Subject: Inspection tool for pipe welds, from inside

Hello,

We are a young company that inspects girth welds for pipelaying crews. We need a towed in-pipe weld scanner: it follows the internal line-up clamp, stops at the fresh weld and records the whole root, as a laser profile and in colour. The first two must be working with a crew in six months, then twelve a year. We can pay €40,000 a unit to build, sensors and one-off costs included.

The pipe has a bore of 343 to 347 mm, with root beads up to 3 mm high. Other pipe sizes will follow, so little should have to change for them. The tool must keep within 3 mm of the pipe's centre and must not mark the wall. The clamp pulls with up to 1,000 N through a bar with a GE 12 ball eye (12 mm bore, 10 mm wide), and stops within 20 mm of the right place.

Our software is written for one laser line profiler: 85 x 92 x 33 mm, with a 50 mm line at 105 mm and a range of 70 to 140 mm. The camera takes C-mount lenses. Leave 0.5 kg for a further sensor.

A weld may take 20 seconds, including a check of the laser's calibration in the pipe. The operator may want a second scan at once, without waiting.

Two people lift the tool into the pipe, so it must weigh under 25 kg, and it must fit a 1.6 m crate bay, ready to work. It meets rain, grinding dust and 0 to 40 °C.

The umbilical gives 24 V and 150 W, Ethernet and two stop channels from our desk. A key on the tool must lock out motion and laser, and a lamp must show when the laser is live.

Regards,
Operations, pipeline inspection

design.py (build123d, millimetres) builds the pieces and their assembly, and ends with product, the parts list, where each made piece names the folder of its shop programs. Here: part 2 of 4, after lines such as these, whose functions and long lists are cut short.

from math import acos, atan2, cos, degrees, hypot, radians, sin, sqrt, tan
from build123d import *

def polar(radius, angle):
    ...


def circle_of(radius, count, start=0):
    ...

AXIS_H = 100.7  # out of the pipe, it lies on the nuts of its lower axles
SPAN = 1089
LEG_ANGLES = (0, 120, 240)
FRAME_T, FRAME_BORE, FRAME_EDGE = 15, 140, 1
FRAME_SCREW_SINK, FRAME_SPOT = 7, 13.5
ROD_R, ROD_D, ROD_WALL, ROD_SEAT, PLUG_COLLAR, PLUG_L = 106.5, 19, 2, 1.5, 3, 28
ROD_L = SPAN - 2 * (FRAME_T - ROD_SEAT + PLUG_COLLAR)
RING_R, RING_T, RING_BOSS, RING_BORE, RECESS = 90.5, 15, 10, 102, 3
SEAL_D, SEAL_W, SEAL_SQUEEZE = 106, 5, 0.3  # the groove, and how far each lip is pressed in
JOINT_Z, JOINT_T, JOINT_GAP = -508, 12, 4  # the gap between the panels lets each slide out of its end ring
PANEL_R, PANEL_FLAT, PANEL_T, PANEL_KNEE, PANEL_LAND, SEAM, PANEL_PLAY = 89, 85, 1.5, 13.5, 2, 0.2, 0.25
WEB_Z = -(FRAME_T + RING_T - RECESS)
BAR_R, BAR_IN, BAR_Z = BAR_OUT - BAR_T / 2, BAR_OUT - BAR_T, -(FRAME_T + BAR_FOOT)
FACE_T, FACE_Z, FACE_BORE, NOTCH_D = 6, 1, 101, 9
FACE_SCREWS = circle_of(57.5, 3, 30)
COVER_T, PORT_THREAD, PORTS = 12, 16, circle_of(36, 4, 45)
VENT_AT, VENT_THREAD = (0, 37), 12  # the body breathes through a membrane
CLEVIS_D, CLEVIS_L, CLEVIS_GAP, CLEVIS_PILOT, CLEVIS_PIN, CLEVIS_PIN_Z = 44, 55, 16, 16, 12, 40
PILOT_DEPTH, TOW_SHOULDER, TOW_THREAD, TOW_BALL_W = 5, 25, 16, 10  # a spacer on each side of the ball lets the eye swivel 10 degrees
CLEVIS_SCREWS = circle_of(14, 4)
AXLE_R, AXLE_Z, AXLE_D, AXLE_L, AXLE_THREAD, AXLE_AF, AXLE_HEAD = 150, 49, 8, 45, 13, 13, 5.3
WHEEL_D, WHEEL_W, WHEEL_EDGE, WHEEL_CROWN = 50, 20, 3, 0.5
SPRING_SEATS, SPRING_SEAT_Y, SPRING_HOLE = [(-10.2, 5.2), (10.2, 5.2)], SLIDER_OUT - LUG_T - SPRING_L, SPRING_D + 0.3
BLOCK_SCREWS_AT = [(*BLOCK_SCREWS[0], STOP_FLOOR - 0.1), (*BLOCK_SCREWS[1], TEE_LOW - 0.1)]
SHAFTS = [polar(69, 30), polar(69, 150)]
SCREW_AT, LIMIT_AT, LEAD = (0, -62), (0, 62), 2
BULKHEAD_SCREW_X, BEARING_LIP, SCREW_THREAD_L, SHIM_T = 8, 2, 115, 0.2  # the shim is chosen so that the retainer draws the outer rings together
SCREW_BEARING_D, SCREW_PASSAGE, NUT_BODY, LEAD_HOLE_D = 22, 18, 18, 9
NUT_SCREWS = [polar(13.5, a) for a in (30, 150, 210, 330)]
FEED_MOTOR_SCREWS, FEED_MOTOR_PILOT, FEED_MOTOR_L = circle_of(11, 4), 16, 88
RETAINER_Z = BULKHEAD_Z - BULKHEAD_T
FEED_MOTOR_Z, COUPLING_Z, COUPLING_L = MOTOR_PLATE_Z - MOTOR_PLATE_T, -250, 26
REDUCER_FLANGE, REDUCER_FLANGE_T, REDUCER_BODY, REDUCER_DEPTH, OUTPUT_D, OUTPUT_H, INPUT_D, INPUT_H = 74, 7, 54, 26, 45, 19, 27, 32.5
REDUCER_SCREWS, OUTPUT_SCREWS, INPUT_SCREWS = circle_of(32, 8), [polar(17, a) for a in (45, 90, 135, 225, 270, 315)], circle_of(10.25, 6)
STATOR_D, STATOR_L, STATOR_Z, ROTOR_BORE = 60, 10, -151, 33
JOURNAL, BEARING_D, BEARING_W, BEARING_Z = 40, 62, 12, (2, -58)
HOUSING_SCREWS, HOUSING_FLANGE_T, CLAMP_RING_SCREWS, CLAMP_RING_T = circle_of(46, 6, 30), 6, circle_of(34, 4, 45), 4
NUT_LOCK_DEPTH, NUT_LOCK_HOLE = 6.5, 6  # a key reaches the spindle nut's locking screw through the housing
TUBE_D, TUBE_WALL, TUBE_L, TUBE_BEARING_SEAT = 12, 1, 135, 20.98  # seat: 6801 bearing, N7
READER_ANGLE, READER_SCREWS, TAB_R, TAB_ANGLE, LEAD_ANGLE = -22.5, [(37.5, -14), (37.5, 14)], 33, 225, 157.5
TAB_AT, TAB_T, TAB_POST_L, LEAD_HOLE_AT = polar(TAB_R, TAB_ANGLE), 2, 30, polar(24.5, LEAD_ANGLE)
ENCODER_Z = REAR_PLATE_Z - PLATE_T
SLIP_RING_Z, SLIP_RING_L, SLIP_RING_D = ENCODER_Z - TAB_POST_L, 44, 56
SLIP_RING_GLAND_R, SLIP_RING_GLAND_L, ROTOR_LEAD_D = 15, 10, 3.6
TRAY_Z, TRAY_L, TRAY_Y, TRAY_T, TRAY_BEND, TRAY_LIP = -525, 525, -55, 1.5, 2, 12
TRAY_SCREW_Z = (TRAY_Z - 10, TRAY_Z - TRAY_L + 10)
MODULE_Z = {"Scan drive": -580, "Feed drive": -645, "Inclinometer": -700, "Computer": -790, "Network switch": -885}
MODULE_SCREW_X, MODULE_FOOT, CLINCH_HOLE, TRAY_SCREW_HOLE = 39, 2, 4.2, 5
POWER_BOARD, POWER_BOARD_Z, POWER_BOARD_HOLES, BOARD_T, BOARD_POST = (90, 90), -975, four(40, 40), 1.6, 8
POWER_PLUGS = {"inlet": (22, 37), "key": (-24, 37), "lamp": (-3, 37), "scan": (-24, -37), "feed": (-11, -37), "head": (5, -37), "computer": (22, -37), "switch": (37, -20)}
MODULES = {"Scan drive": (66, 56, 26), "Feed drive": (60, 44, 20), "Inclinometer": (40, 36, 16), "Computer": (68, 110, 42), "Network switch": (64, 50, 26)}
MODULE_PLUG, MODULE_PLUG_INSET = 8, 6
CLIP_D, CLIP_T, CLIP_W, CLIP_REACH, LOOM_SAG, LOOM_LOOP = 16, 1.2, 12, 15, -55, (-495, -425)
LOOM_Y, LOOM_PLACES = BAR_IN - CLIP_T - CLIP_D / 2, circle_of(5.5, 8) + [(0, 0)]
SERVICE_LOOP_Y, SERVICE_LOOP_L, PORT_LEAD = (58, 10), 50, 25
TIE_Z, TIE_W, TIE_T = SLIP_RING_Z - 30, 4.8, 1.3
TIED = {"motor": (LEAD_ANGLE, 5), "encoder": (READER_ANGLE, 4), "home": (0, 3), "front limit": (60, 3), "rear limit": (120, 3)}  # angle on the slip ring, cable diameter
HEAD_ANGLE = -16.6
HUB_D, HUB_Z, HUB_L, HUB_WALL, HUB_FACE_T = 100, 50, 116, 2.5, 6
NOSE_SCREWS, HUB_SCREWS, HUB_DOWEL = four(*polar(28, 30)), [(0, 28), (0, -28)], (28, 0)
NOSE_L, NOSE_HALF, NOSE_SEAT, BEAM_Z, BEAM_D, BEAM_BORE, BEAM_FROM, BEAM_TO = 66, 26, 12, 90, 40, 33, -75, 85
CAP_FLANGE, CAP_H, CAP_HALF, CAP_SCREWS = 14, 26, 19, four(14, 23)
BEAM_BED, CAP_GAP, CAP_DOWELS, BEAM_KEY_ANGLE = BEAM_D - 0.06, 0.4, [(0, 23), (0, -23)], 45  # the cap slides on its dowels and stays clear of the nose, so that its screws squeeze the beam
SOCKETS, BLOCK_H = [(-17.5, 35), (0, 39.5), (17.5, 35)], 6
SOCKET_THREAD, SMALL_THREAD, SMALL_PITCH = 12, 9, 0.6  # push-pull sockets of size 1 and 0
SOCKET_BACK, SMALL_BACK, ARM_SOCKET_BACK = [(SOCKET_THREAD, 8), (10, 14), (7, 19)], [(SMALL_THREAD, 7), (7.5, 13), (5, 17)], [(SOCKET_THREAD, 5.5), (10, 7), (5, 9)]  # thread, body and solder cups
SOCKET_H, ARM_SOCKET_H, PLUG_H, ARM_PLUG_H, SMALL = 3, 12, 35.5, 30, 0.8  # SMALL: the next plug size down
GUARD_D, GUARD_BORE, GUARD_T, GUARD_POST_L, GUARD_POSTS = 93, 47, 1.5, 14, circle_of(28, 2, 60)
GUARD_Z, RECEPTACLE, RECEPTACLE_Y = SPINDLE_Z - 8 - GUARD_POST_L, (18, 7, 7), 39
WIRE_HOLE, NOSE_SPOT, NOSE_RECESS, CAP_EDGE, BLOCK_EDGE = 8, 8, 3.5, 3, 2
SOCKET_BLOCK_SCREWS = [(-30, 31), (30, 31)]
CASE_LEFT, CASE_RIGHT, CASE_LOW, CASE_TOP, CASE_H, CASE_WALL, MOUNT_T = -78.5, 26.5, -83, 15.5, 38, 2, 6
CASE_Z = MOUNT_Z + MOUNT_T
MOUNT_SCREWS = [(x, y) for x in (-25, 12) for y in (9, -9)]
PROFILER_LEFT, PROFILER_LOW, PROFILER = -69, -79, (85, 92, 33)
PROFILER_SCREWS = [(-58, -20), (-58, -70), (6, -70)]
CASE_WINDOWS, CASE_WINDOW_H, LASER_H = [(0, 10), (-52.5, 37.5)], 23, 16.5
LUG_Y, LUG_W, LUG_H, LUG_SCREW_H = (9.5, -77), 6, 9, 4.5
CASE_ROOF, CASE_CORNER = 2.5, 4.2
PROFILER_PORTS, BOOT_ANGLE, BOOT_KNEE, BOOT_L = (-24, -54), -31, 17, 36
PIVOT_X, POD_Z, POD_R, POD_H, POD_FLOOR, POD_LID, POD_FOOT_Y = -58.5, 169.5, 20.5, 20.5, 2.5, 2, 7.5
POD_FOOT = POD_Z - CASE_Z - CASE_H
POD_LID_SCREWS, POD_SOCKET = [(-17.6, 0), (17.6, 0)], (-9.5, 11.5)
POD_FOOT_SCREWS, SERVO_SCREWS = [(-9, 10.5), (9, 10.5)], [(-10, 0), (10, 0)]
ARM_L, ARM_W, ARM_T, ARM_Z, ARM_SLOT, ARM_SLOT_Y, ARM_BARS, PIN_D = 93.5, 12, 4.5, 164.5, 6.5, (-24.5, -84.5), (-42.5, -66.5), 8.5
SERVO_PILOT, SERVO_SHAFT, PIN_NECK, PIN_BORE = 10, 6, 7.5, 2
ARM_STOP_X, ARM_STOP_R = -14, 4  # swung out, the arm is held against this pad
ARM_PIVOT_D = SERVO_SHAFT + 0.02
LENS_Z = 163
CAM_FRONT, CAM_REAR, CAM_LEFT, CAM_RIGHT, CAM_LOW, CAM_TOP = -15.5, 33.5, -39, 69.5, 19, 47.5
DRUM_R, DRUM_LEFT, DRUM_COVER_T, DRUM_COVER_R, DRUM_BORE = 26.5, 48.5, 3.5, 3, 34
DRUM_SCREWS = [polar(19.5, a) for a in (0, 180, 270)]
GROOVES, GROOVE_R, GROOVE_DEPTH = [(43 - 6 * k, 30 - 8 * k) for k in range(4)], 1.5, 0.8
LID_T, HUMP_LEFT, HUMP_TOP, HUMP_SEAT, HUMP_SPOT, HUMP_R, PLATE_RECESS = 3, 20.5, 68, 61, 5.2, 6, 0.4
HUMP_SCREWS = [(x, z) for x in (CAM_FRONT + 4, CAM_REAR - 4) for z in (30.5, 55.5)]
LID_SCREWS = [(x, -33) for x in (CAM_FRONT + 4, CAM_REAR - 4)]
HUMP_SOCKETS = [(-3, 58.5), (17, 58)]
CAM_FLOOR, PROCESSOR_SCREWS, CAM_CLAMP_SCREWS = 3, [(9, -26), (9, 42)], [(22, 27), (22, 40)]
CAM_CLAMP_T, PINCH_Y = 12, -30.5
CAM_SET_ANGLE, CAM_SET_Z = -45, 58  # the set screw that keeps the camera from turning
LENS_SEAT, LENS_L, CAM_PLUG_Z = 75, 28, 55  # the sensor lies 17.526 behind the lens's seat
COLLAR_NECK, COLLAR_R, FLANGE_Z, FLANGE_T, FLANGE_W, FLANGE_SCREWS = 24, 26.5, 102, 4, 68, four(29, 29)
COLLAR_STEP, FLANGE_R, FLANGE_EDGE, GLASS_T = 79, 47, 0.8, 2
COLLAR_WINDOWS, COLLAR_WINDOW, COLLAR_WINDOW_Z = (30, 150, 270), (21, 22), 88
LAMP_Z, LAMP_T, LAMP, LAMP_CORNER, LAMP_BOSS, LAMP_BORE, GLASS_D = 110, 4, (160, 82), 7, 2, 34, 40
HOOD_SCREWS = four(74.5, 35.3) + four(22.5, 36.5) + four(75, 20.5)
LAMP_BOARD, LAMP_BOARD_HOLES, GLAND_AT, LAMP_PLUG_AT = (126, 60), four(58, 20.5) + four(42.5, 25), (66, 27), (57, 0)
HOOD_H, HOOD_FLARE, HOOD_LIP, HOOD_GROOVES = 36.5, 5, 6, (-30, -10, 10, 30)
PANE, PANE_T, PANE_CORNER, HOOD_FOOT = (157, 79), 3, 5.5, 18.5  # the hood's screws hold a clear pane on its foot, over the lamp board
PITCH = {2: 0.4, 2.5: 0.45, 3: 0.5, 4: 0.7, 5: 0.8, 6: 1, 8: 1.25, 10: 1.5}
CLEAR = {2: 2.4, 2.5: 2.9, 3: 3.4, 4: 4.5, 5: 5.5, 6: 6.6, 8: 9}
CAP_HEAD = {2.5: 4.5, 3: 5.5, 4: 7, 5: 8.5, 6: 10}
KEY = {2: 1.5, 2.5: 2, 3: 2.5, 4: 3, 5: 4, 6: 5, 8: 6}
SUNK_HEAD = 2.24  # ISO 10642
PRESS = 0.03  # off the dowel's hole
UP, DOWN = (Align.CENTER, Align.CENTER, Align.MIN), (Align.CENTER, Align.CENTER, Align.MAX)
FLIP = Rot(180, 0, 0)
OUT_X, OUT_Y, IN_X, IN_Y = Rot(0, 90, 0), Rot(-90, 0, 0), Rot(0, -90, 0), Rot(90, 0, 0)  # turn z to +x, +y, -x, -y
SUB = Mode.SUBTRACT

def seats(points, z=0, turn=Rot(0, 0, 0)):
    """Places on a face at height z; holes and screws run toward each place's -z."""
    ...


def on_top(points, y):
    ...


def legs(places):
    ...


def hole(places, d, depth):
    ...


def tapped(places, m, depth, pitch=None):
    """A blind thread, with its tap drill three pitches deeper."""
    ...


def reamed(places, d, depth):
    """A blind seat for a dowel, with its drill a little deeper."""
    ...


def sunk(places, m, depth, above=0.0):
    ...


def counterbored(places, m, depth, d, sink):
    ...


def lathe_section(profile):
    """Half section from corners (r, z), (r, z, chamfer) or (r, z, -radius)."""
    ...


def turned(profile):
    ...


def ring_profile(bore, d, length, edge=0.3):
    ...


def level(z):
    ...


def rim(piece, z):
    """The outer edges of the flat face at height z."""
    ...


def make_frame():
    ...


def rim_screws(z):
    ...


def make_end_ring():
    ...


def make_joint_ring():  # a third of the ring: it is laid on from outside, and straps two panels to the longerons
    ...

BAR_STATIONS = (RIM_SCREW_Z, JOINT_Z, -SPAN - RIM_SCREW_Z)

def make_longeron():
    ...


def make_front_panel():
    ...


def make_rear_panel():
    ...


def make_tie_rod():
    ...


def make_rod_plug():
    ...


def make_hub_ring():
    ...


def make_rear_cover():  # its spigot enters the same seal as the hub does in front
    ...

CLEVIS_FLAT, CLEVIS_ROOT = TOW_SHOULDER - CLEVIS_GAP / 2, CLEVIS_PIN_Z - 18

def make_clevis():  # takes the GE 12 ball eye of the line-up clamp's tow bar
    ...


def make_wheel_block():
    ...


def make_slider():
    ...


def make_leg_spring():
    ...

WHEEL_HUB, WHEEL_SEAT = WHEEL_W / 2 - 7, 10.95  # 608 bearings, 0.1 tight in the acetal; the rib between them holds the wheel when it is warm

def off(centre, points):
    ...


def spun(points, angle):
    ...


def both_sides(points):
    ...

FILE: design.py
def make_hub_guard():  # it turns with the spindle, and keeps the hub's leads off the standing housing
    with BuildPart() as guard:
        Cylinder(GUARD_D / 2, GUARD_T, align=DOWN)
        hole([Pos()], GUARD_BORE, GUARD_T)
        hole(seats(GUARD_POSTS), CLEAR[3], GUARD_T)
        hole(seats(spun(HOUSING_SCREWS, -HEAD_ANGLE)), 7, GUARD_T)  # ways for the key to the housing's screws
    return guard.part


def nose_outline():
    with BuildSketch() as outline:
        RectangleRounded(NOSE_L, 2 * NOSE_HALF, 3)
    return outline.sketch


def make_hub_nose():
    top = BEAM_Z - HUB_Z
    with BuildPart() as nose:
        extrude(nose_outline(), top)
        hole([Pos(HUB_D / 2, 0, top) * OUT_X], BEAM_BED, HUB_D)
        hole([FLIP], JOURNAL + 0.02, NOSE_RECESS)  # blind: it shuts the spindle's bore
        chamfer(nose.edges().filter_by(GeomType.CIRCLE).group_by(Axis.Z)[0].sort_by(SortBy.RADIUS)[-1], 0.5)
        counterbored(seats(NOSE_SCREWS, top), 4, top, NOSE_SPOT, top - NOSE_SEAT)
        hole(seats([HUB_DOWEL], 0, FLIP), 4.05, 6)
        tapped(seats(CAP_SCREWS, top), 3, 12)
        reamed(seats(CAP_DOWELS, top), 3.02, 6)
        hole([FLIP], 4 - PRESS, top)  # the dowel that keys the beam
    return nose.part


def make_beam_cap():
    with BuildPart() as cap:
        with BuildSketch(Plane.YZ) as section:
            with Locations((0, CAP_H / 2)):
                Rectangle(2 * CAP_HALF, CAP_H)
            chamfer(section.vertices().group_by(Axis.Y)[-1], CAP_EDGE)
            with Locations((0, CAP_FLANGE / 2)):
                Rectangle(2 * NOSE_HALF, CAP_FLANGE)
            Circle(BEAM_BED / 2, mode=SUB)
        extrude(amount=HUB_D / 2, both=True)
        extrude(level(CAP_GAP) * nose_outline(), CAP_H - CAP_GAP, mode=Mode.INTERSECT)
        hole(seats(CAP_SCREWS, CAP_FLANGE), CLEAR[3], CAP_FLANGE)
        hole(seats(CAP_DOWELS, CAP_FLANGE), 3 - PRESS, CAP_FLANGE)
        hole(seats(MOUNT_SCREWS, CAP_H), 4, CAP_H)
    return cap.part


def make_connector_block():
    with BuildPart() as block:
        Cylinder(HUB_D / 2 - 0.5, BLOCK_H, align=UP)
        chamfer(rim(block, BLOCK_H), BLOCK_EDGE)
        with Locations((0, NOSE_HALF + 0.2 + 15)):
            Box(76, 30, 2 * BLOCK_H, mode=Mode.INTERSECT)
        hole(seats(SOCKETS, BLOCK_H), SOCKET_THREAD, BLOCK_H)
        sunk(seats(SOCKET_BLOCK_SCREWS, BLOCK_H), 3, BLOCK_H)
    return block.part


# ======== Profiler and reference arm

CASE_MIDDLE, CASE_SIZE = ((CASE_LEFT + CASE_RIGHT) / 2, (CASE_LOW + CASE_TOP) / 2), (CASE_RIGHT - CASE_LEFT, CASE_TOP - CASE_LOW)
CASE_SCREWS = [Pos(x, y, LUG_SCREW_H) * turn for x, turn in ((CASE_LEFT, IN_X), (CASE_RIGHT, OUT_X)) for y in LUG_Y]


def make_profiler_plate():
    inset = CASE_WALL + 0.05 + LUG_W / 2
    with BuildPart() as plate:
        with BuildSketch():
            with Locations(CASE_MIDDLE):
                RectangleRounded(*CASE_SIZE, 1.5)
        extrude(amount=-MOUNT_T)
        with BuildSketch():
            with Locations([(x, y) for x in (CASE_LEFT + inset, CASE_RIGHT - inset) for y in LUG_Y]):
                Rectangle(LUG_W, LUG_W + 1)
            with Locations(CASE_MIDDLE):
                RectangleRounded(*(s - 2 * CASE_WALL - 0.1 for s in CASE_SIZE), CASE_CORNER, mode=Mode.INTERSECT)
        extrude(amount=LUG_H)
        hole(CASE_SCREWS, 2.5, inset + LUG_W / 2)
        sunk(seats(MOUNT_SCREWS, -0.2), 4, MOUNT_T, 0.2)
        hole(seats(PROFILER_SCREWS), 4, MOUNT_T)
    return plate.part


def make_profiler_cover():
    with BuildPart() as cover:
        with Locations(CASE_MIDDLE):
            Box(*CASE_SIZE, CASE_H, align=UP)
            fillet(cover.edges().filter_by(lambda e: e.center().Z > 1), 1.5)
        with BuildSketch():
            with Locations(CASE_MIDDLE):
                RectangleRounded(*(s - 2 * CASE_WALL for s in CASE_SIZE), CASE_CORNER)
        extrude(amount=CASE_H - CASE_ROOF, mode=SUB)
        with BuildSketch(Plane.YZ.offset(CASE_LEFT)):
            for y, length in CASE_WINDOWS:
                with Locations((y, LASER_H)):
                    RectangleRounded(length, CASE_WINDOW_H, 4)
        extrude(amount=CASE_WALL, mode=SUB)
        with BuildSketch(Plane.YZ.offset(CASE_RIGHT)):  # open slots: the cover drops over the plugs once they are screwed home
            with Locations([(y, 0) for y in PROFILER_PORTS]):
                SlotCenterToCenter(2 * LASER_H, 17, rotation=90)
        extrude(amount=-CASE_WALL, mode=SUB)
        sunk(CASE_SCREWS, 2.5, CASE_WALL + 1)
        hole(seats(off((PIVOT_X, 0), POD_FOOT_SCREWS), CASE_H), CLEAR[2.5], CASE_ROOF)
    return cover.part


def pod_outline():
    with BuildSketch() as outline:
        Circle(POD_R)
        Rectangle(POD_R, POD_R, align=(Align.MIN, Align.MAX))
        fillet(outline.vertices().sort_by_distance((POD_R, -POD_R, 0))[0], 4)
    return outline.sketch


POD_SOCKET_AT = Pos(POD_R, *POD_SOCKET) * OUT_X


def make_arm_housing():
    with BuildPart() as pod:
        extrude(Pos(0, 0, -POD_FOOT) * pod_outline(), POD_FOOT + POD_H)
        with BuildSketch() as swing:
            with Locations((0, POD_FOOT_Y - POD_R)):
                Rectangle(3 * POD_R, 2 * POD_R)
            with Locations((ARM_STOP_X, ARM_W / 2 + ARM_STOP_R)):
                Circle(ARM_STOP_R, mode=SUB)
            fillet([v for v in swing.vertices() if abs(v.X - ARM_STOP_X) < ARM_STOP_R and abs(v.Y - POD_FOOT_Y) < 0.01], 2.1)
        extrude(amount=-POD_FOOT, mode=SUB)
        hole([Pos(0, 0, POD_H)], 30, POD_H - POD_FLOOR)
        hole([FLIP], SERVO_PILOT + 0.1, POD_FLOOR)
        sunk(seats(SERVO_SCREWS, 0, FLIP), 2, POD_FLOOR)
        tapped(seats(POD_LID_SCREWS, POD_H), 2, 5)
        tapped(seats(POD_FOOT_SCREWS, -POD_FOOT, FLIP), 2.5, 6.5)
        tapped([POD_SOCKET_AT], SOCKET_THREAD, 7.5, 1)
    return pod.part


def make_arm_lid():
    with BuildPart() as lid:
        extrude(pod_outline(), POD_LID)
        chamfer(rim(lid, POD_LID), 0.4)
        sunk(seats(POD_LID_SCREWS, POD_LID), 2, POD_LID)
    return lid.part


def make_arm():
    with BuildSketch() as lattice:
        with Locations((0, sum(ARM_SLOT_Y) / 2)):
            SlotOverall(ARM_SLOT_Y[0] - ARM_SLOT_Y[1], ARM_SLOT, rotation=90)
        with Locations([(0, y) for y in ARM_BARS]):
            Rectangle(2 * ARM_W, 2.2, rotation=40, mode=SUB)
        fillet([v for v in lattice.vertices() if min(abs(v.Y - y) for y in ARM_BARS) < 6], 1.1)
    with BuildPart() as arm:
        with BuildSketch():
            SlotCenterPoint((0, -ARM_L / 2), (0, 0), ARM_W)
            add(lattice.sketch, mode=SUB)
        extrude(amount=ARM_T)
        chamfer(arm.edges().group_by(Axis.Z)[-1], 0.4)
        hole([Pos(0, 0, ARM_T)], ARM_PIVOT_D, ARM_T)
        hole([Pos(0, -ARM_L, ARM_T)], PIN_D, 3)
        hole([Pos(0, -ARM_L, ARM_T)], PIN_NECK + 0.1, ARM_T)
        hole([Pos(ARM_W / 2, 0, ARM_T / 2) * OUT_X], 2.5, ARM_W / 2)
    return arm.part


REFERENCE_PIN = [(PIN_BORE / 2, -21), (2.5, -21), (2.5, -18), (PIN_NECK / 2, -18), (PIN_NECK / 2, -3), (PIN_D / 2 - 0.015, -3), (PIN_D / 2 - 0.015, 0, 0.2), (PIN_BORE / 2, 0)]


def make_reference_pin():  # its stepped end is a gauge for the laser
    return turned(REFERENCE_PIN)


# ======== Camera and lamp

CAM_MIDDLE, CAM_W = (CAM_FRONT + CAM_REAR) / 2, CAM_REAR - CAM_FRONT
CAM_SET = Rot(0, 0, CAM_SET_ANGLE) * Pos(DRUM_R, 0, CAM_SET_Z) * OUT_X


def camera_plan(left, y, corner=2):
    """The housing's outline at height y, facing up."""
    with BuildSketch() as plan:
        with Locations((CAM_MIDDLE, -(left + CAM_RIGHT) / 2)):
            Rectangle(CAM_W, CAM_RIGHT - left)
        fillet(plan.vertices().group_by(Axis.Y)[-1], corner)
    return Pos(0, y, 0) * OUT_Y * plan.sketch


def make_camera_housing():
    with BuildPart() as housing:
        extrude(camera_plan(CAM_LEFT, CAM_LOW), CAM_TOP - CAM_LOW)
        with BuildSketch(level(DRUM_LEFT)) as drum:
            Circle(DRUM_R)
            Rectangle(DRUM_R, CAM_TOP, align=(Align.MIN, Align.MIN))
            with Locations((CAM_FRONT, 0)):
                Rectangle(-CAM_FRONT, CAM_TOP, align=(Align.MIN, Align.MIN))
            fillet(drum.vertices().sort_by_distance((CAM_FRONT, CAM_LOW, 0))[0], 8)
        extrude(amount=CAM_RIGHT - DRUM_LEFT)
        with BuildSketch(Plane.XZ.offset(-CAM_TOP)):
            with Locations((CAM_MIDDLE, (CAM_LEFT + CAM_RIGHT) / 2 - 2)):
                RectangleRounded(CAM_W - 14, CAM_RIGHT - CAM_LEFT - 12, 5.5)
        extrude(amount=CAM_TOP - CAM_LOW - CAM_FLOOR, mode=SUB)
        for y, end in GROOVES:
            with Locations((CAM_FRONT + GROOVE_DEPTH - GROOVE_R, y, end)):
                Cylinder(GROOVE_R, end - CAM_LEFT + 1, align=DOWN, mode=SUB)
                Sphere(GROOVE_R, mode=SUB)
        hole([Pos(0, 0, CAM_RIGHT)], DRUM_BORE, CAM_RIGHT - DRUM_LEFT)
        hole(seats(DRUM_SCREWS, CAM_RIGHT), CLEAR[2.5], CAM_RIGHT - DRUM_LEFT)
        hole(on_top([(0, CAM_PLUG_Z)], CAM_LOW + CAM_FLOOR), WIRE_HOLE, 8)
        hole(seats(CAM_CLAMP_SCREWS, CAM_RIGHT), 4, 10)
        hole([CAM_SET], 4, 10)
        tapped(on_top(HUMP_SCREWS + LID_SCREWS, CAM_TOP), 2.5, 7.5)
        hole(on_top(PROCESSOR_SCREWS, CAM_LOW + CAM_FLOOR), 2.5, CAM_FLOOR)
    return housing.part


def make_drum_cover():
    with BuildPart() as cover:
        with BuildSketch():
            Circle(DRUM_R)
            Rectangle(DRUM_R, DRUM_R, align=(Align.MIN, Align.MIN))
        extrude(amount=-DRUM_COVER_T)
        fillet(rim(cover, -DRUM_COVER_T), DRUM_COVER_R)
        with Locations((0, CAM_LOW - 0.2 + DRUM_R / 2)):
            Box(3 * DRUM_R, DRUM_R, 3 * DRUM_COVER_T, mode=SUB)
        sunk(seats(DRUM_SCREWS, 0.3 - DRUM_COVER_T, FLIP), 2.5, DRUM_COVER_T, 0.3)
    return cover.part


HUMP_SOCKETS_AT = seats(HUMP_SOCKETS, HUMP_LEFT, FLIP)


def make_camera_lid():
    with BuildPart() as hump:
        extrude(camera_plan(HUMP_LEFT, CAM_TOP, 3), HUMP_TOP - CAM_TOP)
        with BuildSketch():
            with Locations((CAM_MIDDLE, HUMP_TOP - 20)):
                RectangleRounded(CAM_W, 40, HUMP_R)
        extrude(amount=CAM_RIGHT, mode=Mode.INTERSECT)
        with BuildSketch(Plane.YZ):
            with Locations((HUMP_TOP - 20, CAM_RIGHT - 40)):
                RectangleRounded(40, 80, HUMP_R)
        extrude(amount=CAM_W, both=True, mode=Mode.INTERSECT)
    with BuildPart() as lid:
        extrude(camera_plan(CAM_LEFT, CAM_TOP), LID_T)
        add(hump.part)
        with BuildSketch(Plane.XZ.offset(-CAM_TOP)):
            with Locations((CAM_MIDDLE, (HUMP_LEFT + CAM_RIGHT) / 2)):
                RectangleRounded(CAM_W - 14, CAM_RIGHT - HUMP_LEFT - 12, 3.2)
        extrude(amount=CAM_TOP + LID_T - HUMP_TOP, mode=SUB)
        with BuildSketch(Plane.YZ.offset(CAM_FRONT)):  # recess for the type plate
            with Locations((CAM_TOP + 14, (HUMP_LEFT + CAM_RIGHT) / 2 - 0.5)):
                RectangleRounded(20, 37, 1.6)
        extrude(amount=PLATE_RECESS, mode=SUB)
        counterbored(on_top(HUMP_SCREWS, HUMP_TOP), 2.5, HUMP_TOP - CAM_TOP, HUMP_SPOT, HUMP_TOP - HUMP_SEAT)
        sunk(on_top(LID_SCREWS, CAM_TOP + LID_T), 2.5, LID_T)
        hole(HUMP_SOCKETS_AT[:1], SOCKET_THREAD, 9.5)
        hole(HUMP_SOCKETS_AT[1:], SMALL_THREAD, 8)
    return lid.part


CLAMP_EYES = off((BEAM_Z - LENS_Z, 0), CAM_CLAMP_SCREWS)
PINCH_HALF, SLIT = 9, 1.5
CLAMP_KEY = Rot(0, 0, BEAM_KEY_ANGLE) * Pos(BEAM_D / 2 + 5, 0, CAM_CLAMP_T / 2) * OUT_X  # a set screw enters a hole in the beam, and fixes the camera's aim and distance


def make_camera_clamp():
    pinch = [Pos(-PINCH_HALF, PINCH_Y, CAM_CLAMP_T / 2) * IN_X]
    with BuildPart() as clamp:
        with BuildSketch() as outline:
            ring = Circle(BEAM_D / 2 + 5)
            with BuildSketch(mode=Mode.PRIVATE) as corners:
                add(ring)
                with Locations(CLAMP_EYES):
                    Circle(6)
            make_hull(corners.edges())
            with Locations((0, PINCH_Y + 5)):
                RectangleRounded(2 * PINCH_HALF, 20, 1.5)
            fillet([v for v in outline.vertices() if abs(abs(v.X) - PINCH_HALF) < 0.01 and PINCH_Y < v.Y < 0], 4.5)
            Circle(BEAM_D / 2, mode=SUB)
            with Locations((0, PINCH_Y)):
                Rectangle(SLIT, 24, mode=SUB)
        extrude(amount=CAM_CLAMP_T)
        hole(seats(CLAMP_EYES, CAM_CLAMP_T), CLEAR[4], CAM_CLAMP_T)
        hole(pinch, CLEAR[4], PINCH_HALF)
        hole(pinch, 4, 2 * PINCH_HALF)
        hole([CLAMP_KEY], 4, 6)
    return clamp.part


FLANGE_TOP = FLANGE_Z + FLANGE_T
COLLAR = [(16, CAM_RIGHT - 1.5), (DRUM_BORE / 2 - 0.03, CAM_RIGHT - 1.5, 0.3), (DRUM_BORE / 2 - 0.03, CAM_RIGHT), (COLLAR_NECK, CAM_RIGHT, 0.4), (COLLAR_NECK, 77), (COLLAR_R, 83),
          (COLLAR_R, FLANGE_Z, -2.5), (FLANGE_R, FLANGE_Z), (FLANGE_R, FLANGE_TOP), (22, FLANGE_TOP), (22, COLLAR_STEP), (16, COLLAR_STEP)]


def make_collar():
    with BuildPart() as collar:
        revolve(lathe_section(COLLAR), Axis.Z)
        with BuildSketch():
            RectangleRounded(FLANGE_W, FLANGE_W, 6)
        extrude(amount=FLANGE_TOP, mode=Mode.INTERSECT)
        chamfer(rim(collar, FLANGE_Z), FLANGE_EDGE)
        for a in COLLAR_WINDOWS:
            with BuildSketch(Plane.YZ.rotated((0, 0, a))):
                with Locations((0, COLLAR_WINDOW_Z)):
                    RectangleRounded(*COLLAR_WINDOW, 4.2)
            extrude(amount=FLANGE_W / 2, mode=SUB)
        hole(seats(DRUM_SCREWS, CAM_RIGHT, FLIP), 2.5, 10)
        sunk(seats(FLANGE_SCREWS, FLANGE_Z, FLIP), 3, FLANGE_T)
    return collar.part


def make_lamp_plate():
    pad = FLANGE_TOP - LAMP_Z
    with BuildPart() as plate:
        with BuildSketch():
            RectangleRounded(*LAMP, LAMP_CORNER)
        extrude(amount=LAMP_T)
        chamfer(rim(plate, 0), FLANGE_EDGE)
        with BuildSketch():
            RectangleRounded(FLANGE_W, FLANGE_W, 6)
            with Locations((-FLANGE_W / 2 - 2, 0)):
                RectangleRounded(8, 20, 2.1, mode=SUB)
        extrude(amount=pad)
        with Locations(seats(LAMP_BOARD_HOLES, LAMP_T)):
            Cylinder(3, LAMP_BOSS, align=UP)
        hole([Pos(0, 0, LAMP_T)], LAMP_BORE, LAMP_T - pad)
        hole([Pos(0, 0, LAMP_T)], GLASS_D + 0.2, GLASS_T)
        hole(seats(HOOD_SCREWS + LAMP_BOARD_HOLES, LAMP_T + LAMP_BOSS), 2.5, LAMP_T + LAMP_BOSS)
        hole(seats(FLANGE_SCREWS, LAMP_T), 3, LAMP_T - pad)
        hole(seats([GLAND_AT], LAMP_T), 8, LAMP_T)
    return plate.part


def make_hood():
    with BuildPart() as hood:
        for z, grow in ((0, 0), (HOOD_H, HOOD_FLARE)):
            with BuildSketch(level(z)):
                RectangleRounded(LAMP[0] + 2 * grow, LAMP[1] + 2 * grow, LAMP_CORNER + grow)
        loft()
        fillet(rim(hood, HOOD_H), HOOD_LIP)
        with BuildSketch(level(HOOD_FOOT)):
            RectangleRounded(PANE[0] + 0.6, PANE[1] + 0.6, PANE_CORNER + 0.3)
        extrude(amount=HOOD_H, mode=SUB)
        with BuildSketch():
            RectangleRounded(LAMP[0] - 18, LAMP[1] - 17, 2)
        extrude(amount=HOOD_FOOT, mode=SUB)
        lean = degrees(atan2(HOOD_FLARE, HOOD_H))
        with Locations([Rot(0, 0, a) * Pos(LAMP[0] / 2 + 0.9, y, 0) * Rot(0, lean, 0) * Pos(0, 0, 5) for a in (0, 180) for y in HOOD_GROOVES]):
            Cylinder(1.5, HOOD_H, align=UP, mode=SUB)
        hole(seats(HOOD_SCREWS, HOOD_FOOT), CLEAR[2.5], HOOD_FOOT)
    return hood.part


def make_lamp_pane():
    with BuildPart() as pane:
        with BuildSketch():
            RectangleRounded(*PANE, PANE_CORNER)
        extrude(amount=PANE_T)
        hole(seats(HOOD_SCREWS, PANE_T), CLEAR[2.5], PANE_T)
    return pane.part


LAMP_BAFFLE = ring_profile(LAMP_BORE - 2, LAMP_BORE + 1.6, HOOD_FOOT - 0.1)


def make_lamp_baffle():  # it keeps the pane's reflection of the LEDs out of the lens
    return turned(LAMP_BAFFLE)


# ======== Standard parts

def screw(head, m, length, top, key):
    """A head's outline from the shank outward, a plain shank, and a hexagon socket."""
    with BuildPart() as part:
        revolve(lathe_section([(0, -length), (m / 2, -length, m / 10), *head, (0, top)]), Axis.Z)
        with BuildSketch(level(top)):
            RegularPolygon(key / 2, 6, major_radius=False)
        extrude(amount=-0.4 * m, mode=SUB)
    return part.part


def cap_screw(m, length):
    return screw([(m / 2, 0), (CAP_HEAD[m] / 2, 0), (CAP_HEAD[m] / 2, m, m / 10)], m, length, m, KEY[m])


def sunk_screw(m, length):
    return screw([(m / 2, (m - SUNK_HEAD * m) / 2), (SUNK_HEAD * m / 2, 0)], m, length, 0, 0.62 * m)


def button_screw(m, length):
    return screw([(m / 2, 0), (0.95 * m, 0), (0.95 * m, 0.1 * m), (0.75 * m, 0.37 * m), (0.42 * m, 0.55 * m)], m, length, 0.55 * m, 0.62 * m)


def set_screw(m, length):
    return screw([(m / 2, 0)], m, length, 0, m / 2)


def nut(m, flats, height, crown=0):
    corner = flats / 2 / cos(radians(30)) + 0.02
    top = [(flats / 2 - 0.4, height), (flats / 2 - 0.4, height + crown, 0.9), (m / 2, height + crown)] if crown else [(m / 2, height)]
    with BuildPart() as part:
        revolve(lathe_section([(m / 2, 0), (flats / 2 - 0.1, 0), (corner, m / 10), (corner, height - m / 10), (flats / 2 - 0.1, height), *top]), Axis.Z)
        with BuildSketch():
            RegularPolygon(flats / 2, 6, major_radius=False)
        extrude(amount=height + crown, mode=Mode.INTERSECT)
    return part.part


def sleeve(bore, d, length):
    return turned([(bore / 2, 0), (d / 2, 0), (d / 2, length), (bore / 2, length)])


def stepped(*steps):
    """A round part from steps (diameter, from z, to z)."""
    return turned([(0, steps[0][1]), *[(d / 2, z) for d, *zs in steps for z in zs], (0, steps[-1][2])])


def pin(d, length):
    return turned([(0, 0), (d / 2, 0, 0.4), (d / 2, length, 0.4), (0, length)])


def bearing(bore, land, d, width):
    """Inner and outer ring."""
    return turned([(bore / 2, 0, 0.3), (land / 2, 0), (land / 2, width), (bore / 2, width, 0.3)]), turned([(land / 2 + 0.05, 0), (d / 2, 0, 0.3), (d / 2, width, 0.3), (land / 2 + 0.05, width)])


def make_tow_pin():  # ISO 7379 shoulder screw
    return screw([(5, -TOW_SHOULDER), (CLEVIS_PIN / 2 - 0.02, -TOW_SHOULDER), (CLEVIS_PIN / 2 - 0.02, 0), (9, 0), (9, 8, 1)], 10, TOW_SHOULDER + TOW_THREAD, 8, 6)

def standoff(length, m=4, flats=7):
    with BuildPart() as post:
        with BuildSketch():
            RegularPolygon(flats / 2, 6, major_radius=False)
        extrude(amount=length)
        Cylinder(m / 2, 2 * m, align=DOWN)
        hole([Pos(0, 0, length)], m, 2.5 * m)
    return post.part


# ======== Bought units: insides

def make_hub_seal():  # U-cup, drawn free: 3.6 over the lips in a gap of 3
    inner, outer, high = HUB_D / 2, SEAL_D / 2, SEAL_W - 0.4
    return turned([(inner + 0.1, 0), (outer - 0.1, 0), (outer - 0.1, 2), (outer + SEAL_SQUEEZE, high), (outer - 0.6, high), ((inner + outer) / 2, 2.2),
                   (inner + 0.6, high), (inner - SEAL_SQUEEZE, high), (inner + 0.1, 2)])


def make_reducer_housing():
    with BuildPart() as case:
        revolve(lathe_section([(9.45, -REDUCER_DEPTH), (REDUCER_BODY / 2, -REDUCER_DEPTH, 0.8), (REDUCER_BODY / 2, 0), (REDUCER_FLANGE / 2, 0), (REDUCER_FLANGE / 2, REDUCER_FLANGE_T),
                               (REDUCER_BODY / 2, REDUCER_FLANGE_T), (REDUCER_BODY / 2, OUTPUT_H - 1, 0.8), (OUTPUT_D / 2 + 0.45, OUTPUT_H - 1), (OUTPUT_D / 2 + 0.45, 2), (9.45, 2)]), Axis.Z)
        hole(seats(REDUCER_SCREWS, REDUCER_FLANGE_T), 3.5, REDUCER_FLANGE_T)
    return case.part


def make_reducer_output():
    with BuildPart() as disc:
        revolve(lathe_section([(9.45, 2.3), (OUTPUT_D / 2, 2.3, 0.5), (OUTPUT_D / 2, OUTPUT_H, 0.3), (9.45, OUTPUT_H)]), Axis.Z)
        hole(seats(circle_of(17, 8), OUTPUT_H), 3, 4.5)
    return disc.part


def make_reducer_input():
    with BuildPart() as shaft:
        revolve(lathe_section([(7, -INPUT_H), (INPUT_D / 2, -INPUT_H), (INPUT_D / 2, -REDUCER_DEPTH - 0.4), (9, -REDUCER_DEPTH - 0.4), (9, OUTPUT_H + 1, 0.5), (7, OUTPUT_H + 1)]), Axis.Z)
        hole(seats(INPUT_SCREWS, -INPUT_H, FLIP), 3, 4.5)
    return shaft.part


def make_stator():
    return turned([(21.5, -4.5), (27.5, -4.5, -1.5), (27.5, 0), (STATOR_D / 2, 0), (STATOR_D / 2, STATOR_L), (27.5, STATOR_L), (27.5, STATOR_L + 7), (21.5, STATOR_L + 7)])


NUT_LOCK = Pos(29, 0, NUT_LOCK_DEPTH) * OUT_X


def make_spindle_nut():  # KMK 8
    with BuildPart() as ring:
        revolve(lathe_section([(JOURNAL / 2, 0), (25, 0), (29, 2.3), (29, 11, 0.5), (JOURNAL / 2, 11)]), Axis.Z)
        with PolarLocations(29, 4, 45):
            Box(5, 6, 22, mode=SUB)
        hole([NUT_LOCK], 6, 8.5)
    return ring.part


ENCODER_SET, SLIP_RING_SET = Pos(13.5, 0, 14) * OUT_X, [Rot(0, 0, a) * Pos(12, 0, -4) * OUT_X for a in (0, 90)]


def make_encoder_ring():
    with BuildPart() as ring:
        revolve(lathe_section([(TUBE_D / 2, 0.5), (20.4, 0.5), (20.4, 10), (13.5, 10), (13.5, 18), (TUBE_D / 2, 18)]), Axis.Z)
        hole([ENCODER_SET], 4, 13.5)
    return ring.part


def make_encoder_reader():
    with BuildPart() as reader:
        with Locations((33.1, 0)):
            Box(25, 35, 10, align=UP)
        hole(seats(READER_SCREWS, 10), CLEAR[3], 10)
    return reader.part


def make_slip_ring_stator():
    with BuildPart() as case:
        revolve(lathe_section([(12.3, 0), (SLIP_RING_D / 2, 0, 1), (SLIP_RING_D / 2, SLIP_RING_L, 1), (0, SLIP_RING_L), (0, SLIP_RING_L - 3), (12.3, SLIP_RING_L - 3)]), Axis.Z)
        with Locations(seats(circle_of(SLIP_RING_GLAND_R, 4), SLIP_RING_L)):  # glands grip its four standing cables
            Cylinder(5, SLIP_RING_GLAND_L, align=UP)
        with BuildSketch():
            SlotCenterPoint((30, 0), (TAB_R, 0), 10)
        extrude(amount=TAB_T)
        hole([Pos(TAB_R, 0, TAB_T)], CLEAR[4], TAB_T)
    return case.part


def make_slip_ring_rotor():  # it caps the cable tube, and its leads run straight into it
    with BuildPart() as rotor:
        revolve(lathe_section([(TUBE_D / 2, -8), (12, -8), (12, SLIP_RING_L - 4), (0, SLIP_RING_L - 4), (0, 0), (TUBE_D / 2, 0)]), Axis.Z)
        hole(SLIP_RING_SET, 3, 12)
    return rotor.part


def make_ball_screw():  # ends machined for two 708 bearings, an M8 x 1 nut and a 6 mm coupling
    return stepped((6, -33, -24), (8, -24, 0), (10, 0, SCREW_THREAD_L))


def make_ball_nut():
    with BuildPart() as part:
        revolve(lathe_section([(5.1, -5), (17.5, -5), (17.5, 0), (NUT_BODY / 2, 0), (NUT_BODY / 2, 23, 0.5), (5.1, 23)]), Axis.Z)
        Box(35, 22, 60, mode=Mode.INTERSECT)
        hole(seats(NUT_SCREWS), CLEAR[4], 5)
    return part.part


COUPLING_SET = [Pos(0, -9.5, z) * IN_Y for z in (-4, 5 - COUPLING_L)]


def make_coupling():
    with BuildPart() as part:
        revolve(lathe_section([(3, 0), (9.5, 0, 0.5), (9.5, -COUPLING_L, 0.5), (3, -COUPLING_L)]), Axis.Z)
        hole(COUPLING_SET, 4, 9.5)
    return part.part


def make_feed_motor():
    with BuildPart() as motor:
        add(stepped((24, -FEED_MOTOR_L, -72), (27.8, -72, -30), (28, -30, 0), (FEED_MOTOR_PILOT, 0, 2.5)))
        hole(seats(FEED_MOTOR_SCREWS), 3, 7)
        hole([Pos(0, 0, 2.5)], 6.1, 12.5)
    return motor.part


def flatted_shaft(d, flat, start, end, flat_from):
    with BuildPart() as shaft:
        add(stepped((d, start, end)))
        with Locations((0, flat - d / 2 + d / 2, flat_from)):
            Box(d, d, end, align=UP, mode=SUB)
    return shaft.part


def make_servo():
    with BuildPart() as case:
        add(stepped((26, -17.5, 0), (SERVO_PILOT, 0, 1.5)))
        hole(seats(SERVO_SCREWS), 2, 3.5)
        hole([Pos(0, 0, 1.5)], SERVO_SHAFT + 0.1, 6)
    return case.part


def proximity_switch(length):
    return stepped((6, -length - 6, -length), (8, -length, -1.5), (6.6, -1.5, 0))


def panel_part(flange, height, *front):
    """Screws into an M16 x 1.5 hole."""
    return stepped((12, -20, -COVER_T), (PORT_THREAD, -COVER_T, 0), (flange, 0, height), *front)


def make_vent():
    with BuildPart() as vent:
        add(stepped((VENT_THREAD, -10, 0), (17, 0, 7)))
        hole([Pos(0, 0, 5.5)], 7, 15.5)
        hole([Rot(0, 0, a) * Pos(8.5, 0, 4) * OUT_X for a in (0, 90)], 2.5, 17)
    return vent.part


def make_key_switch():
    with BuildPart() as switch:
        add(panel_part(20, 5))
        Box(2, 16, 24, align=UP)
    return switch.part


def module(width, length, height):
    with BuildPart() as unit:
        Box(2 * MODULE_SCREW_X + 10, length, MODULE_FOOT, align=UP)
        Box(width, length, height, align=UP)
        hole(seats([(-MODULE_SCREW_X, 0), (MODULE_SCREW_X, 0)], MODULE_FOOT), CLEAR[3], MODULE_FOOT)
        with Locations([(0, end * (length / 2 - MODULE_PLUG_INSET), height) for end in (1, -1)]):  # keyed plugs
            Box(width - 10, MODULE_PLUG, MODULE_PLUG, align=UP)
    return unit.part


def socket(flange, height, back, size=1):
    """back: the steps behind the flange, as (diameter, depth)."""
    steps = [(d / 2, -z) for (d, end), (_, start) in zip(back, [(0, 0), *back]) for z in (start, end)]
    bore = [(r * size, height + z * size) for r, z in ((3.55, 0), (3.55, -2.9), (3.95, -2.9), (3.95, -4.5), (3.55, -4.5), (3.55, -7), (0, -7))]
    with BuildPart() as part:
        revolve(lathe_section([(0, -back[-1][1]), *steps[::-1], (flange / 2, 0), (flange / 2, height, 0.8), *bore]), Axis.Z)
        with PolarLocations(flange / 2, 4):
            with Locations((0, 0, height - 1.5)):
                Box(2.4, 1.2, 2, align=UP, mode=SUB)
    return part.part


def plug(size=1, length=PLUG_H):
    knurl = [p for k in range(5) for p in ((6.2, 9 + 2.4 * k), (5.9, 9.3 + 2.4 * k), (6.2, 9.6 + 2.4 * k))]
    outline = [(0, -6.5), (3.5, -6.5), (3.5, -4.3), (3.88, -3), (3.5, -3), (3.5, 0), (5.5, 0), (5.5, 6), (6.2, 7), *knurl, (6.2, 21), (5.3, 21.5), (5.3, 24.5), (5.7, 24.5), (5.7, 30), (4.9, PLUG_H), (0, PLUG_H)]
    with BuildPart() as part:
        revolve(lathe_section([(r * size, (z + length - PLUG_H if z > 0 else z) * size) for r, z in outline]), Axis.Z)
        with PolarLocations(6.2 * size, 16, 11.25):
            with Locations((0, 0, (6.2 + length - PLUG_H) * size)):
                Box(0.7, 0.5, 15.2 * size, align=UP, mode=SUB)
    return part.part


def latch_section(half, barb, top):
    """A flat plug's nose across its width, with a latch on each side."""
    side = [(half, -5), (half, -4), (half + barb, -2.5), (half, -2.5), (half, top)]
    with BuildSketch(Plane.YZ) as section:
        Polygon(*side, *[(-y, z) for y, z in side[::-1]], align=None)
    return section.sketch


def make_hub_receptacle():
    with BuildPart() as part:
        Box(*RECEPTACLE, align=DOWN)
        extrude(latch_section(2.05, 0.4, 0), RECEPTACLE[0] / 2 - 0.95, both=True, mode=SUB)
    return part.part


def make_hub_lead_plug():
    with BuildPart() as part:
        extrude(latch_section(2, 0.4, 0), RECEPTACLE[0] / 2 - 1, both=True)
        Box(RECEPTACLE[0], RECEPTACLE[1] - 1, 4, align=UP)
    return part.part


def make_beam():
    with BuildPart() as beam:
        add(sleeve(BEAM_BORE, BEAM_D, BEAM_TO - BEAM_FROM))
        hole([Pos(BEAM_D / 2, 0, -BEAM_FROM) * OUT_X], 4.02, 5)
        hole([Pos(0, 0, CAM_RIGHT - BEAM_FROM) * CLAMP_KEY], 4.1, 10)
    return beam.part


def make_profiler():
    rear = PROFILER_LEFT + PROFILER[0]
    with BuildPart() as unit:
        with Locations((PROFILER_LEFT, PROFILER_LOW)):
            Box(*PROFILER, align=Align.MIN)
        fillet(unit.edges().filter_by(Axis.Z), 2)
        with Locations([Pos(rear, y, LASER_H) * OUT_X for y in PROFILER_PORTS]):  # M12 x 1 sockets
            Cylinder(6, 8, align=UP)
        counterbored(seats(PROFILER_SCREWS, PROFILER[2]), 4, PROFILER[2], 8, 8.5)
    return unit.part


def make_profiler_window():
    with BuildPart() as pane:
        Box(1, PROFILER[1] - 5, 27, align=(Align.MAX, Align.CENTER, Align.CENTER))
    return pane.part


def make_angled_plug():  # M12 x 1
    with BuildPart() as part:
        add(stepped((15, 1, 11), (13, 11, 12), (14.4, 12, BOOT_KNEE)))
        with Locations((0, 0, BOOT_KNEE)):
            Sphere(7.5)
        with Locations(Pos(0, 0, BOOT_KNEE) * Rot(-BOOT_ANGLE, 0, 0)):
            add(turned([(0, 0), (7.3, 0), (7.3, 7), (6.9, 7.4), (7.3, 7.8), (7.3, 12), (6.9, 12.4), (7.2, 12.8), (5.6, BOOT_L - 5, -1.5), (4.2, BOOT_L - 4), (3.7, BOOT_L + 2), (0, BOOT_L + 2)]))
        hole([FLIP], 12, 9.5)
    return part.part


def make_camera():  # C-mount, 25.4 mm, 32 threads an inch
    shoulder = CAM_RIGHT - 1.5 - LENS_SEAT
    with BuildPart() as head:
        add(stepped((DRUM_BORE - 0.1, DRUM_LEFT + 0.3 - LENS_SEAT, shoulder), (31, shoulder, 0)))
        hole([Pos()], 25.4, 5)
        hole(on_top([(0, CAM_PLUG_Z - LENS_SEAT)], DRUM_BORE / 2), 6, 4)  # its socket is sunk in its side
    return head.part


LENS_LOCK, LENS_GLASS = Rot(0, 0, COLLAR_WINDOWS[1]) * Pos(15, 0, 7) * OUT_X, 20


def make_lens():
    with BuildPart() as lens:
        add(stepped((25.4, -4, 0), (30, 0, 10), (29, 10, 10.6), (30, 10.6, 18), (29, 18, 18.6), (30, 18.6, 23.5), (29, 23.5, 24), (28, 24, LENS_L)))
        hole([Pos(0, 0, LENS_L)], LENS_GLASS + 0.04, LENS_L - 6)
        hole([Pos(0, 0, 6)], LENS_GLASS - 4, 10)
        hole([LENS_LOCK], 2, 4)
    return lens.part


def make_camera_processor():
    with BuildPart() as unit:
        Box(30, 76, 2, align=UP)
        Box(30, 58, 16, align=UP)
        hole(seats([(0, -34), (0, 34)], 2), CLEAR[2.5], 2)
    return unit.part


def make_gland():
    return turned([(2.1, -LAMP_T), (4, -LAMP_T), (4, 0), (5.5, 0), (5.5, 9, 1.5), (2.1, 9)])


def make_loom_clip():  # P-clip; its screw's hole is on the z axis
    with BuildPart() as clip:
        with BuildSketch(Plane.XZ):
            with Locations((-6, 0)):
                Rectangle(CLIP_REACH + 6, 2 * CLIP_T, align=(Align.MIN, Align.MIN))
            with Locations((CLIP_REACH, CLIP_T + CLIP_D / 2)):
                Circle(CLIP_D / 2 + CLIP_T)
                Circle(CLIP_D / 2, mode=SUB)
        extrude(amount=CLIP_W / 2, both=True)
        hole([Pos(0, 0, 2 * CLIP_T)], 5.3, 2 * CLIP_T)
    return clip.part


def make_cable_tie():  # drawn round the slip ring and the cables that lie on it
    r, (first, last) = SLIP_RING_D / 2, (READER_ANGLE - 32, LEAD_ANGLE + 35)
    over_cables = [polar(r + d + 0.2, angle + turn) for angle, d in sorted(TIED.values()) for turn in (-3, 3)]
    with BuildSketch() as bundle:
        Circle(r)
        Polygon(polar(r, first), *over_cables, polar(r, last), align=None)
    with BuildPart() as tie:
        with BuildSketch():
            offset(bundle.sketch, TIE_T)
            with Locations((0, -SLIP_RING_D / 2 - 2.6)):
                Rectangle(8, 6)
            add(bundle.sketch, mode=SUB)
        extrude(amount=TIE_W / 2, both=True)
    return tie.part


# ======== Places

TOOL = Pos(0, 0, AXIS_H) * Rot(90, 0, 0)
ENDS = [TOOL, TOOL * Pos(0, 0, -SPAN) * Rot(0, 180, 0)]
LEGS = [end * Rot(0, 0, a) for end in ENDS for a in LEG_ANGLES]
AXLES = [leg * Pos(0, AXLE_R, AXLE_Z) * IN_X for leg in LEGS]
HEAD = TOOL * Rot(0, 0, HEAD_ANGLE)
HUB, CASE, POD = HEAD * Pos(0, 0, HUB_Z), HEAD * Pos(0, 0, CASE_Z), HEAD * Pos(PIVOT_X, 0, POD_Z)
ARM, LENS = HEAD * Pos(PIVOT_X, 0, ARM_Z), HEAD * Pos(0, 0, LENS_Z) * OUT_X
CLAMP, COVER = HEAD * Pos(CAM_RIGHT, 0, BEAM_Z) * OUT_X, ENDS[1] * Pos(0, 0, FACE_Z)
FEED, READER = TOOL * Pos(*SCREW_AT), TOOL * Rot(0, 0, READER_ANGLE) * Pos(0, 0, ENCODER_Z) * FLIP
LOOM_CLIP = TOOL * Pos(0, BAR_IN, TRAY_SCREW_Z[0]) * IN_Y
SOCKET_BLOCKS = [HUB, HUB * Rot(0, 0, 180)]
COPIES = {}
BEND = 4.5  # of a cable, in diameters


def within(frames, places):
    return [frame * place for frame in (frames if isinstance(frames, list) else [frames]) for place in places]


def along(frames, *stations):
    return within(frames, [Pos(0, 0, z) for z in stations])


def on_tray(points, height):
    return within(TOOL, on_top(points, TRAY_Y + height))


def fit(name, piece, places):
    """The copies of a piece; their places are kept for the order of assembly."""
    COPIES[name] = places if isinstance(places, list) else [places]
    return [place * piece for place in COPIES[name]]


def every(*names):
    return [f"{name}-{k + 1}" for name in names for k in range(len(COPIES[name]))]


def spot(frame, *point):
    return [round(v, 3) for v in (frame * Pos(*point)).position]


def way(frame, *direction):
    return [round(v, 5) + 0.0 for v in (frame * Pos(*direction)).position - frame.position]


def put(name, travel, direction=(0, 0, 1), only=None, unit=()):
    """Steps that bring a piece's copies in from a direction of their own; unit: the parts that come with each."""
    steps = {}
    for k in only or range(1, len(COPIES[name]) + 1):
        key = (*way(COPIES[name][k - 1], *direction), k if unit else 0)
        steps.setdefault(key, []).extend(f"{n}-{k}" for n in (name, *unit))
    return [{"put": names, "from": list(key[:3]), "travel": travel} for key, names in steps.items()]


def first(*copies):
    return [{"put": list(copies)}]


def group(name, steps, frame, direction, travel):
    return [{"group": name, "steps": steps}, {"put": ["@" + name], "from": way(frame, *direction), "travel": travel}]


def cable(d, *runs):
    """A cable along the corners of its runs (body, frame, points), each corner rounded."""
    corners = [(body, Vector(spot(frame, *p))) for body, frame, run in runs for p in run]
    through = []
    for k, ((start, a), (end, b)) in enumerate(zip(corners, corners[1:])):
        heading, length = (b - a).normalized(), (b - a).length
        free = [k > 0, k < len(corners) - 2]
        bend = min(BEND * d, length / max(sum(free), 1))
        ends = [(start, a + heading * bend * free[0]), (end, b - heading * bend * free[1])]
        through += [[body, [round(v, 2) for v in p], [round(v, 3) for v in heading]] for body, p in ends[:1 + ((ends[1][1] - ends[0][1]).length > 1)]]
    return {"d": d, "finish": "#3a3a3c rubber", "through": through}


def at_module(name, end, x, height=-8):
    """Up from a module's plug, at its front (1) or rear (-1) end."""
    _, length, high = MODULES[name]
    z = MODULE_Z[name] + end * (length / 2 - MODULE_PLUG_INSET)
    return [(x, TRAY_Y + TRAY_T + high + MODULE_PLUG, z), (x, height, z)]


def at_board(name, height):
    x, y = POWER_PLUGS[name]
    return [(x, TRAY_Y + BOARD_POST + BOARD_T, POWER_BOARD_Z - y), (x, height, POWER_BOARD_Z - y)]


def from_port(k, side, plug):
    """From the rear cover to a plug, in a loop that lets the cover be laid aside while it is wired."""
    (x, y), (top, low), back = PORTS[k], SERVICE_LOOP_Y, 20 - SPAN - FACE_Z
    rise, turn = back + PORT_LEAD, plug[2] + SERVICE_LOOP_L
    return [(-x, y, back), (-x, y, rise), (side, top, rise), (side, top, turn), (side, low, turn), (plug[0], low, plug[2]), plug]


def at_hub(k, z):
    return [(*both_sides(SOCKETS)[k], height) for height in (HUB_Z + BLOCK_H + SOCKET_H + PLUG_H, z)]


def in_body(d, *runs):
    return cable(d, ("frame", TOOL, [p for run in runs for p in run]))


def on_head(d, *runs):
    return cable(d, ("head", HEAD, [p for run in runs for p in run]))


def to_carriage(d, place, start, run):
    """From the tray through a place in the loom's clip, then in a hanging loop that takes up the stroke."""
    (x, y), (down, up) = LOOM_PLACES[place], LOOM_LOOP
    loom = [(LOOM_Y, TRAY_SCREW_Z[0] - 30), (LOOM_Y, down + y), (LOOM_SAG, down + y), (LOOM_SAG, up - y)]
    ahead = [(*start[-1][:2], TRAY_Z - 85)] * (start[-1][2] < TRAY_Z - 110)
    return cable(d, ("frame", TOOL, start + ahead + [(CLIP_REACH + x, height + y, z) for height, z in loom]), ("carriage", TOOL, [(*run[0][:2], -370), *run]))


def under_tie(name, *stations):
    angle, d = TIED[name]
    return [(*polar((SLIP_RING_D + d) / 2, angle), z) for z in (TIE_Z - 40, *stations)]


def rotor_lead(frame, x):
    """From the slip ring through the tube, the spindle and its side port to a receptacle on the guard."""
    z = GUARD_Z + RECEPTACLE[2] - 2
    return cable(ROTOR_LEAD_D, ("head", frame, [(x, 2, SLIP_RING_Z), (x, 2, z), (x, RECEPTACLE_Y - RECEPTACLE[1] / 2, z)]))


def pigtail(frame, k):
    """From the flat plug to a socket's solder cups, in a loop that lets the connector block be lifted and unplugged."""
    (x, y), side, cups = SOCKETS[k], 1 if k else -1, HUB_Z + BLOCK_H - SOCKET_BACK[-1][1]
    out, low = GUARD_Z + RECEPTACLE[2] + 2, GUARD_Z + 3
    if x:
        loop = [(RECEPTACLE[0] / 2, RECEPTACLE_Y + 1.5, out), (22, 39, low + 4), (46, 10, low), (30, 2, low), (25, 22, low), (abs(x), y, low), (abs(x), y, cups)]
    else:
        loop = [(RECEPTACLE[0] / 2, RECEPTACLE_Y - 1.5, out), (20, 30, out), (37, 6, low + 1), (42, 8, cups + 4), (37, 27, cups + 2), (17, 42, cups + 2), (SOCKET_BACK[-1][0] / 2, y, cups + 2)]
    return cable(2, ("head", frame, [(side * u, v, z) for u, v, z in loop]))


def thread(male, d, pitch, place, start, end):
    return {"male": male, "d": d, "pitch": pitch, "from": spot(place, 0, 0, start), "to": spot(place, 0, 0, end)}


def tapped_in(places, d, depth):
    return [thread(False, d, PITCH[d], place, 0, -depth) for place in places]


def made(material, finish, *names):
    return {name: {"folder": name.lower().replace(" ", "_"), "material": material, "finish": finish} for name in names}


def standard(code, *names, finish="stainless steel"):
    return {name: {"bought": code, "finish": finish} for name in names}


def unit(name, material, finish, grams, threads=()):
    return {"bought": name, "material": material, "finish": finish, "grams": grams, **({"threads": list(threads)} if threads else {})}


if __name__ == "__main__":
    inner_608, outer_608 = bearing(8, 12.5, 22, 7)
    inner_708, outer_708 = bearing(8, 14, SCREW_BEARING_D, 7)
    inner_7908, outer_7908 = bearing(JOURNAL, 51, BEARING_D, BEARING_W)
    inner_6801, outer_6801 = bearing(TUBE_D, 14.9, 21, 5)
    wheel_bearings = along(AXLES, WHEEL_HUB, -WHEEL_W / 2)
    screw_bearings = along(FEED, RETAINER_Z + 7, RETAINER_Z)
    hub_sockets = within(SOCKET_BLOCKS, seats(SOCKETS, BLOCK_H))
    sockets, small_socket, arm_socket = hub_sockets + [LENS * HUMP_SOCKETS_AT[0]], LENS * HUMP_SOCKETS_AT[1], POD * POD_SOCKET_AT
    shafts = within(TOOL, seats(SHAFTS))
    ports = within(COVER, seats(PORTS))
    encoder, slip_ring = HEAD * Pos(0, 0, ENCODER_Z) * FLIP, HEAD * Pos(0, 0, SLIP_RING_Z) * FLIP
    coupling, camera, servo = FEED * Pos(0, 0, COUPLING_Z), LENS * Pos(0, 0, LENS_SEAT), POD * Pos(0, 0, POD_FLOOR) * FLIP
    spindle_nut, hub_sides = TOOL * Pos(0, 0, BEARING_Z[1]) * FLIP, [HEAD, HEAD * Rot(0, 0, 180)]
    receptacles = within(hub_sides, [Pos(0, RECEPTACLE_Y, GUARD_Z + RECEPTACLE[2])])
    tow_spacer = (CLEVIS_GAP - TOW_BALL_W) / 2
    lamp_top = LAMP_Z + LAMP_T

    assembly = Compound(children=[
        *fit("End ring", make_end_ring(), along(ENDS, -FRAME_T)),  # End ring
        *fit("Frame", make_frame(), ENDS),  # Frame
        *fit("Joint ring", make_joint_ring(), along(LEGS[:3], JOINT_Z)),  # Joint ring
        *fit("Longeron", make_longeron(), within(LEGS[:3], [Pos(0, BAR_R, BAR_Z)])),  # Longeron
        *fit("Front panel", make_front_panel(), within(TOOL, legs([Rot(0, 0, 60) * Pos(0, 0, WEB_Z - PANEL_PLAY)]))),  # Front panel
        *fit("Rear panel", make_rear_panel(), within(TOOL, legs([Rot(0, 0, 60) * Pos(0, 0, JOINT_Z - JOINT_GAP / 2)]))),  # Rear panel
        *fit("Rim screw", button_screw(3, 12), within(TOOL, [p for z in BAR_STATIONS for p in rim_screws(z)])),  # Rim screw
        *fit("Frame screw", cap_screw(6, 25), within(LEGS, [Pos(0, BAR_R, -FRAME_SCREW_SINK)])),  # Frame screw
        *fit("Tie rod", make_tie_rod(), within(LEGS[:3], [Pos(0, ROD_R, (ROD_L - SPAN) / 2)])),  # Tie rod
        *fit("Rod plug", make_rod_plug(), within(LEGS, [Pos(0, ROD_R, ROD_SEAT - FRAME_T)])),  # Rod plug
        *fit("Rod screw", sunk_screw(8, 30), within(LEGS, [Pos(0, ROD_R, -0.2)])),  # Rod screw
        *fit("Hub seal", make_hub_seal(), along(ENDS, RING_BOSS - FRAME_T - SEAL_W)),  # Hub seal
        *fit("Hub ring", make_hub_ring(), along(TOOL, FACE_Z)),  # Hub ring
        *fit("Rear cover", make_rear_cover(), COVER),  # Rear cover
        *fit("Face screw", sunk_screw(5, 16), within(ENDS, seats(FACE_SCREWS, FACE_Z))),  # Face screw
        *fit("Clevis", make_clevis(), COVER),  # Clevis
        *fit("Clevis screw", cap_screw(5, 20), within(COVER, seats(CLEVIS_SCREWS, -COVER_T, FLIP))),  # Clevis screw
        *fit("Tow pin", make_tow_pin(), COVER * Pos(CLEVIS_FLAT, 0, CLEVIS_PIN_Z) * OUT_X),  # Tow pin
        *fit("Tow spacer", sleeve(CLEVIS_PIN + 0.1, 15, tow_spacer), along(COVER * Pos(0, 0, CLEVIS_PIN_Z) * OUT_X, TOW_BALL_W / 2, -CLEVIS_GAP / 2)),  # Tow spacer
        *fit("Vent", make_vent(), within(COVER, seats([VENT_AT]))),  # Vent
        *fit("Power inlet", panel_part(20, 4, (12, 4, 14)), ports[2]),  # Power inlet
        *fit("Data inlet", panel_part(20, 4, (14, 4, 10)), ports[3]),  # Data inlet
        *fit("Key switch", make_key_switch(), ports[0]),  # Key switch
        *fit("Emission lamp", panel_part(19, 2, (14, 2, 6)), ports[1]),  # Emission lamp

        *fit("Wheel block", make_wheel_block(), LEGS),  # Wheel block
        *fit("Block screw", sunk_screw(5, 16), within(LEGS, [Pos(p) for p in BLOCK_SCREWS_AT])),  # Block screw
        *fit("Leg spring", make_leg_spring(), within(LEGS, on_top(SPRING_SEATS, SPRING_SEAT_Y))),  # Leg spring
        *fit("Slider", make_slider(), LEGS),  # Slider
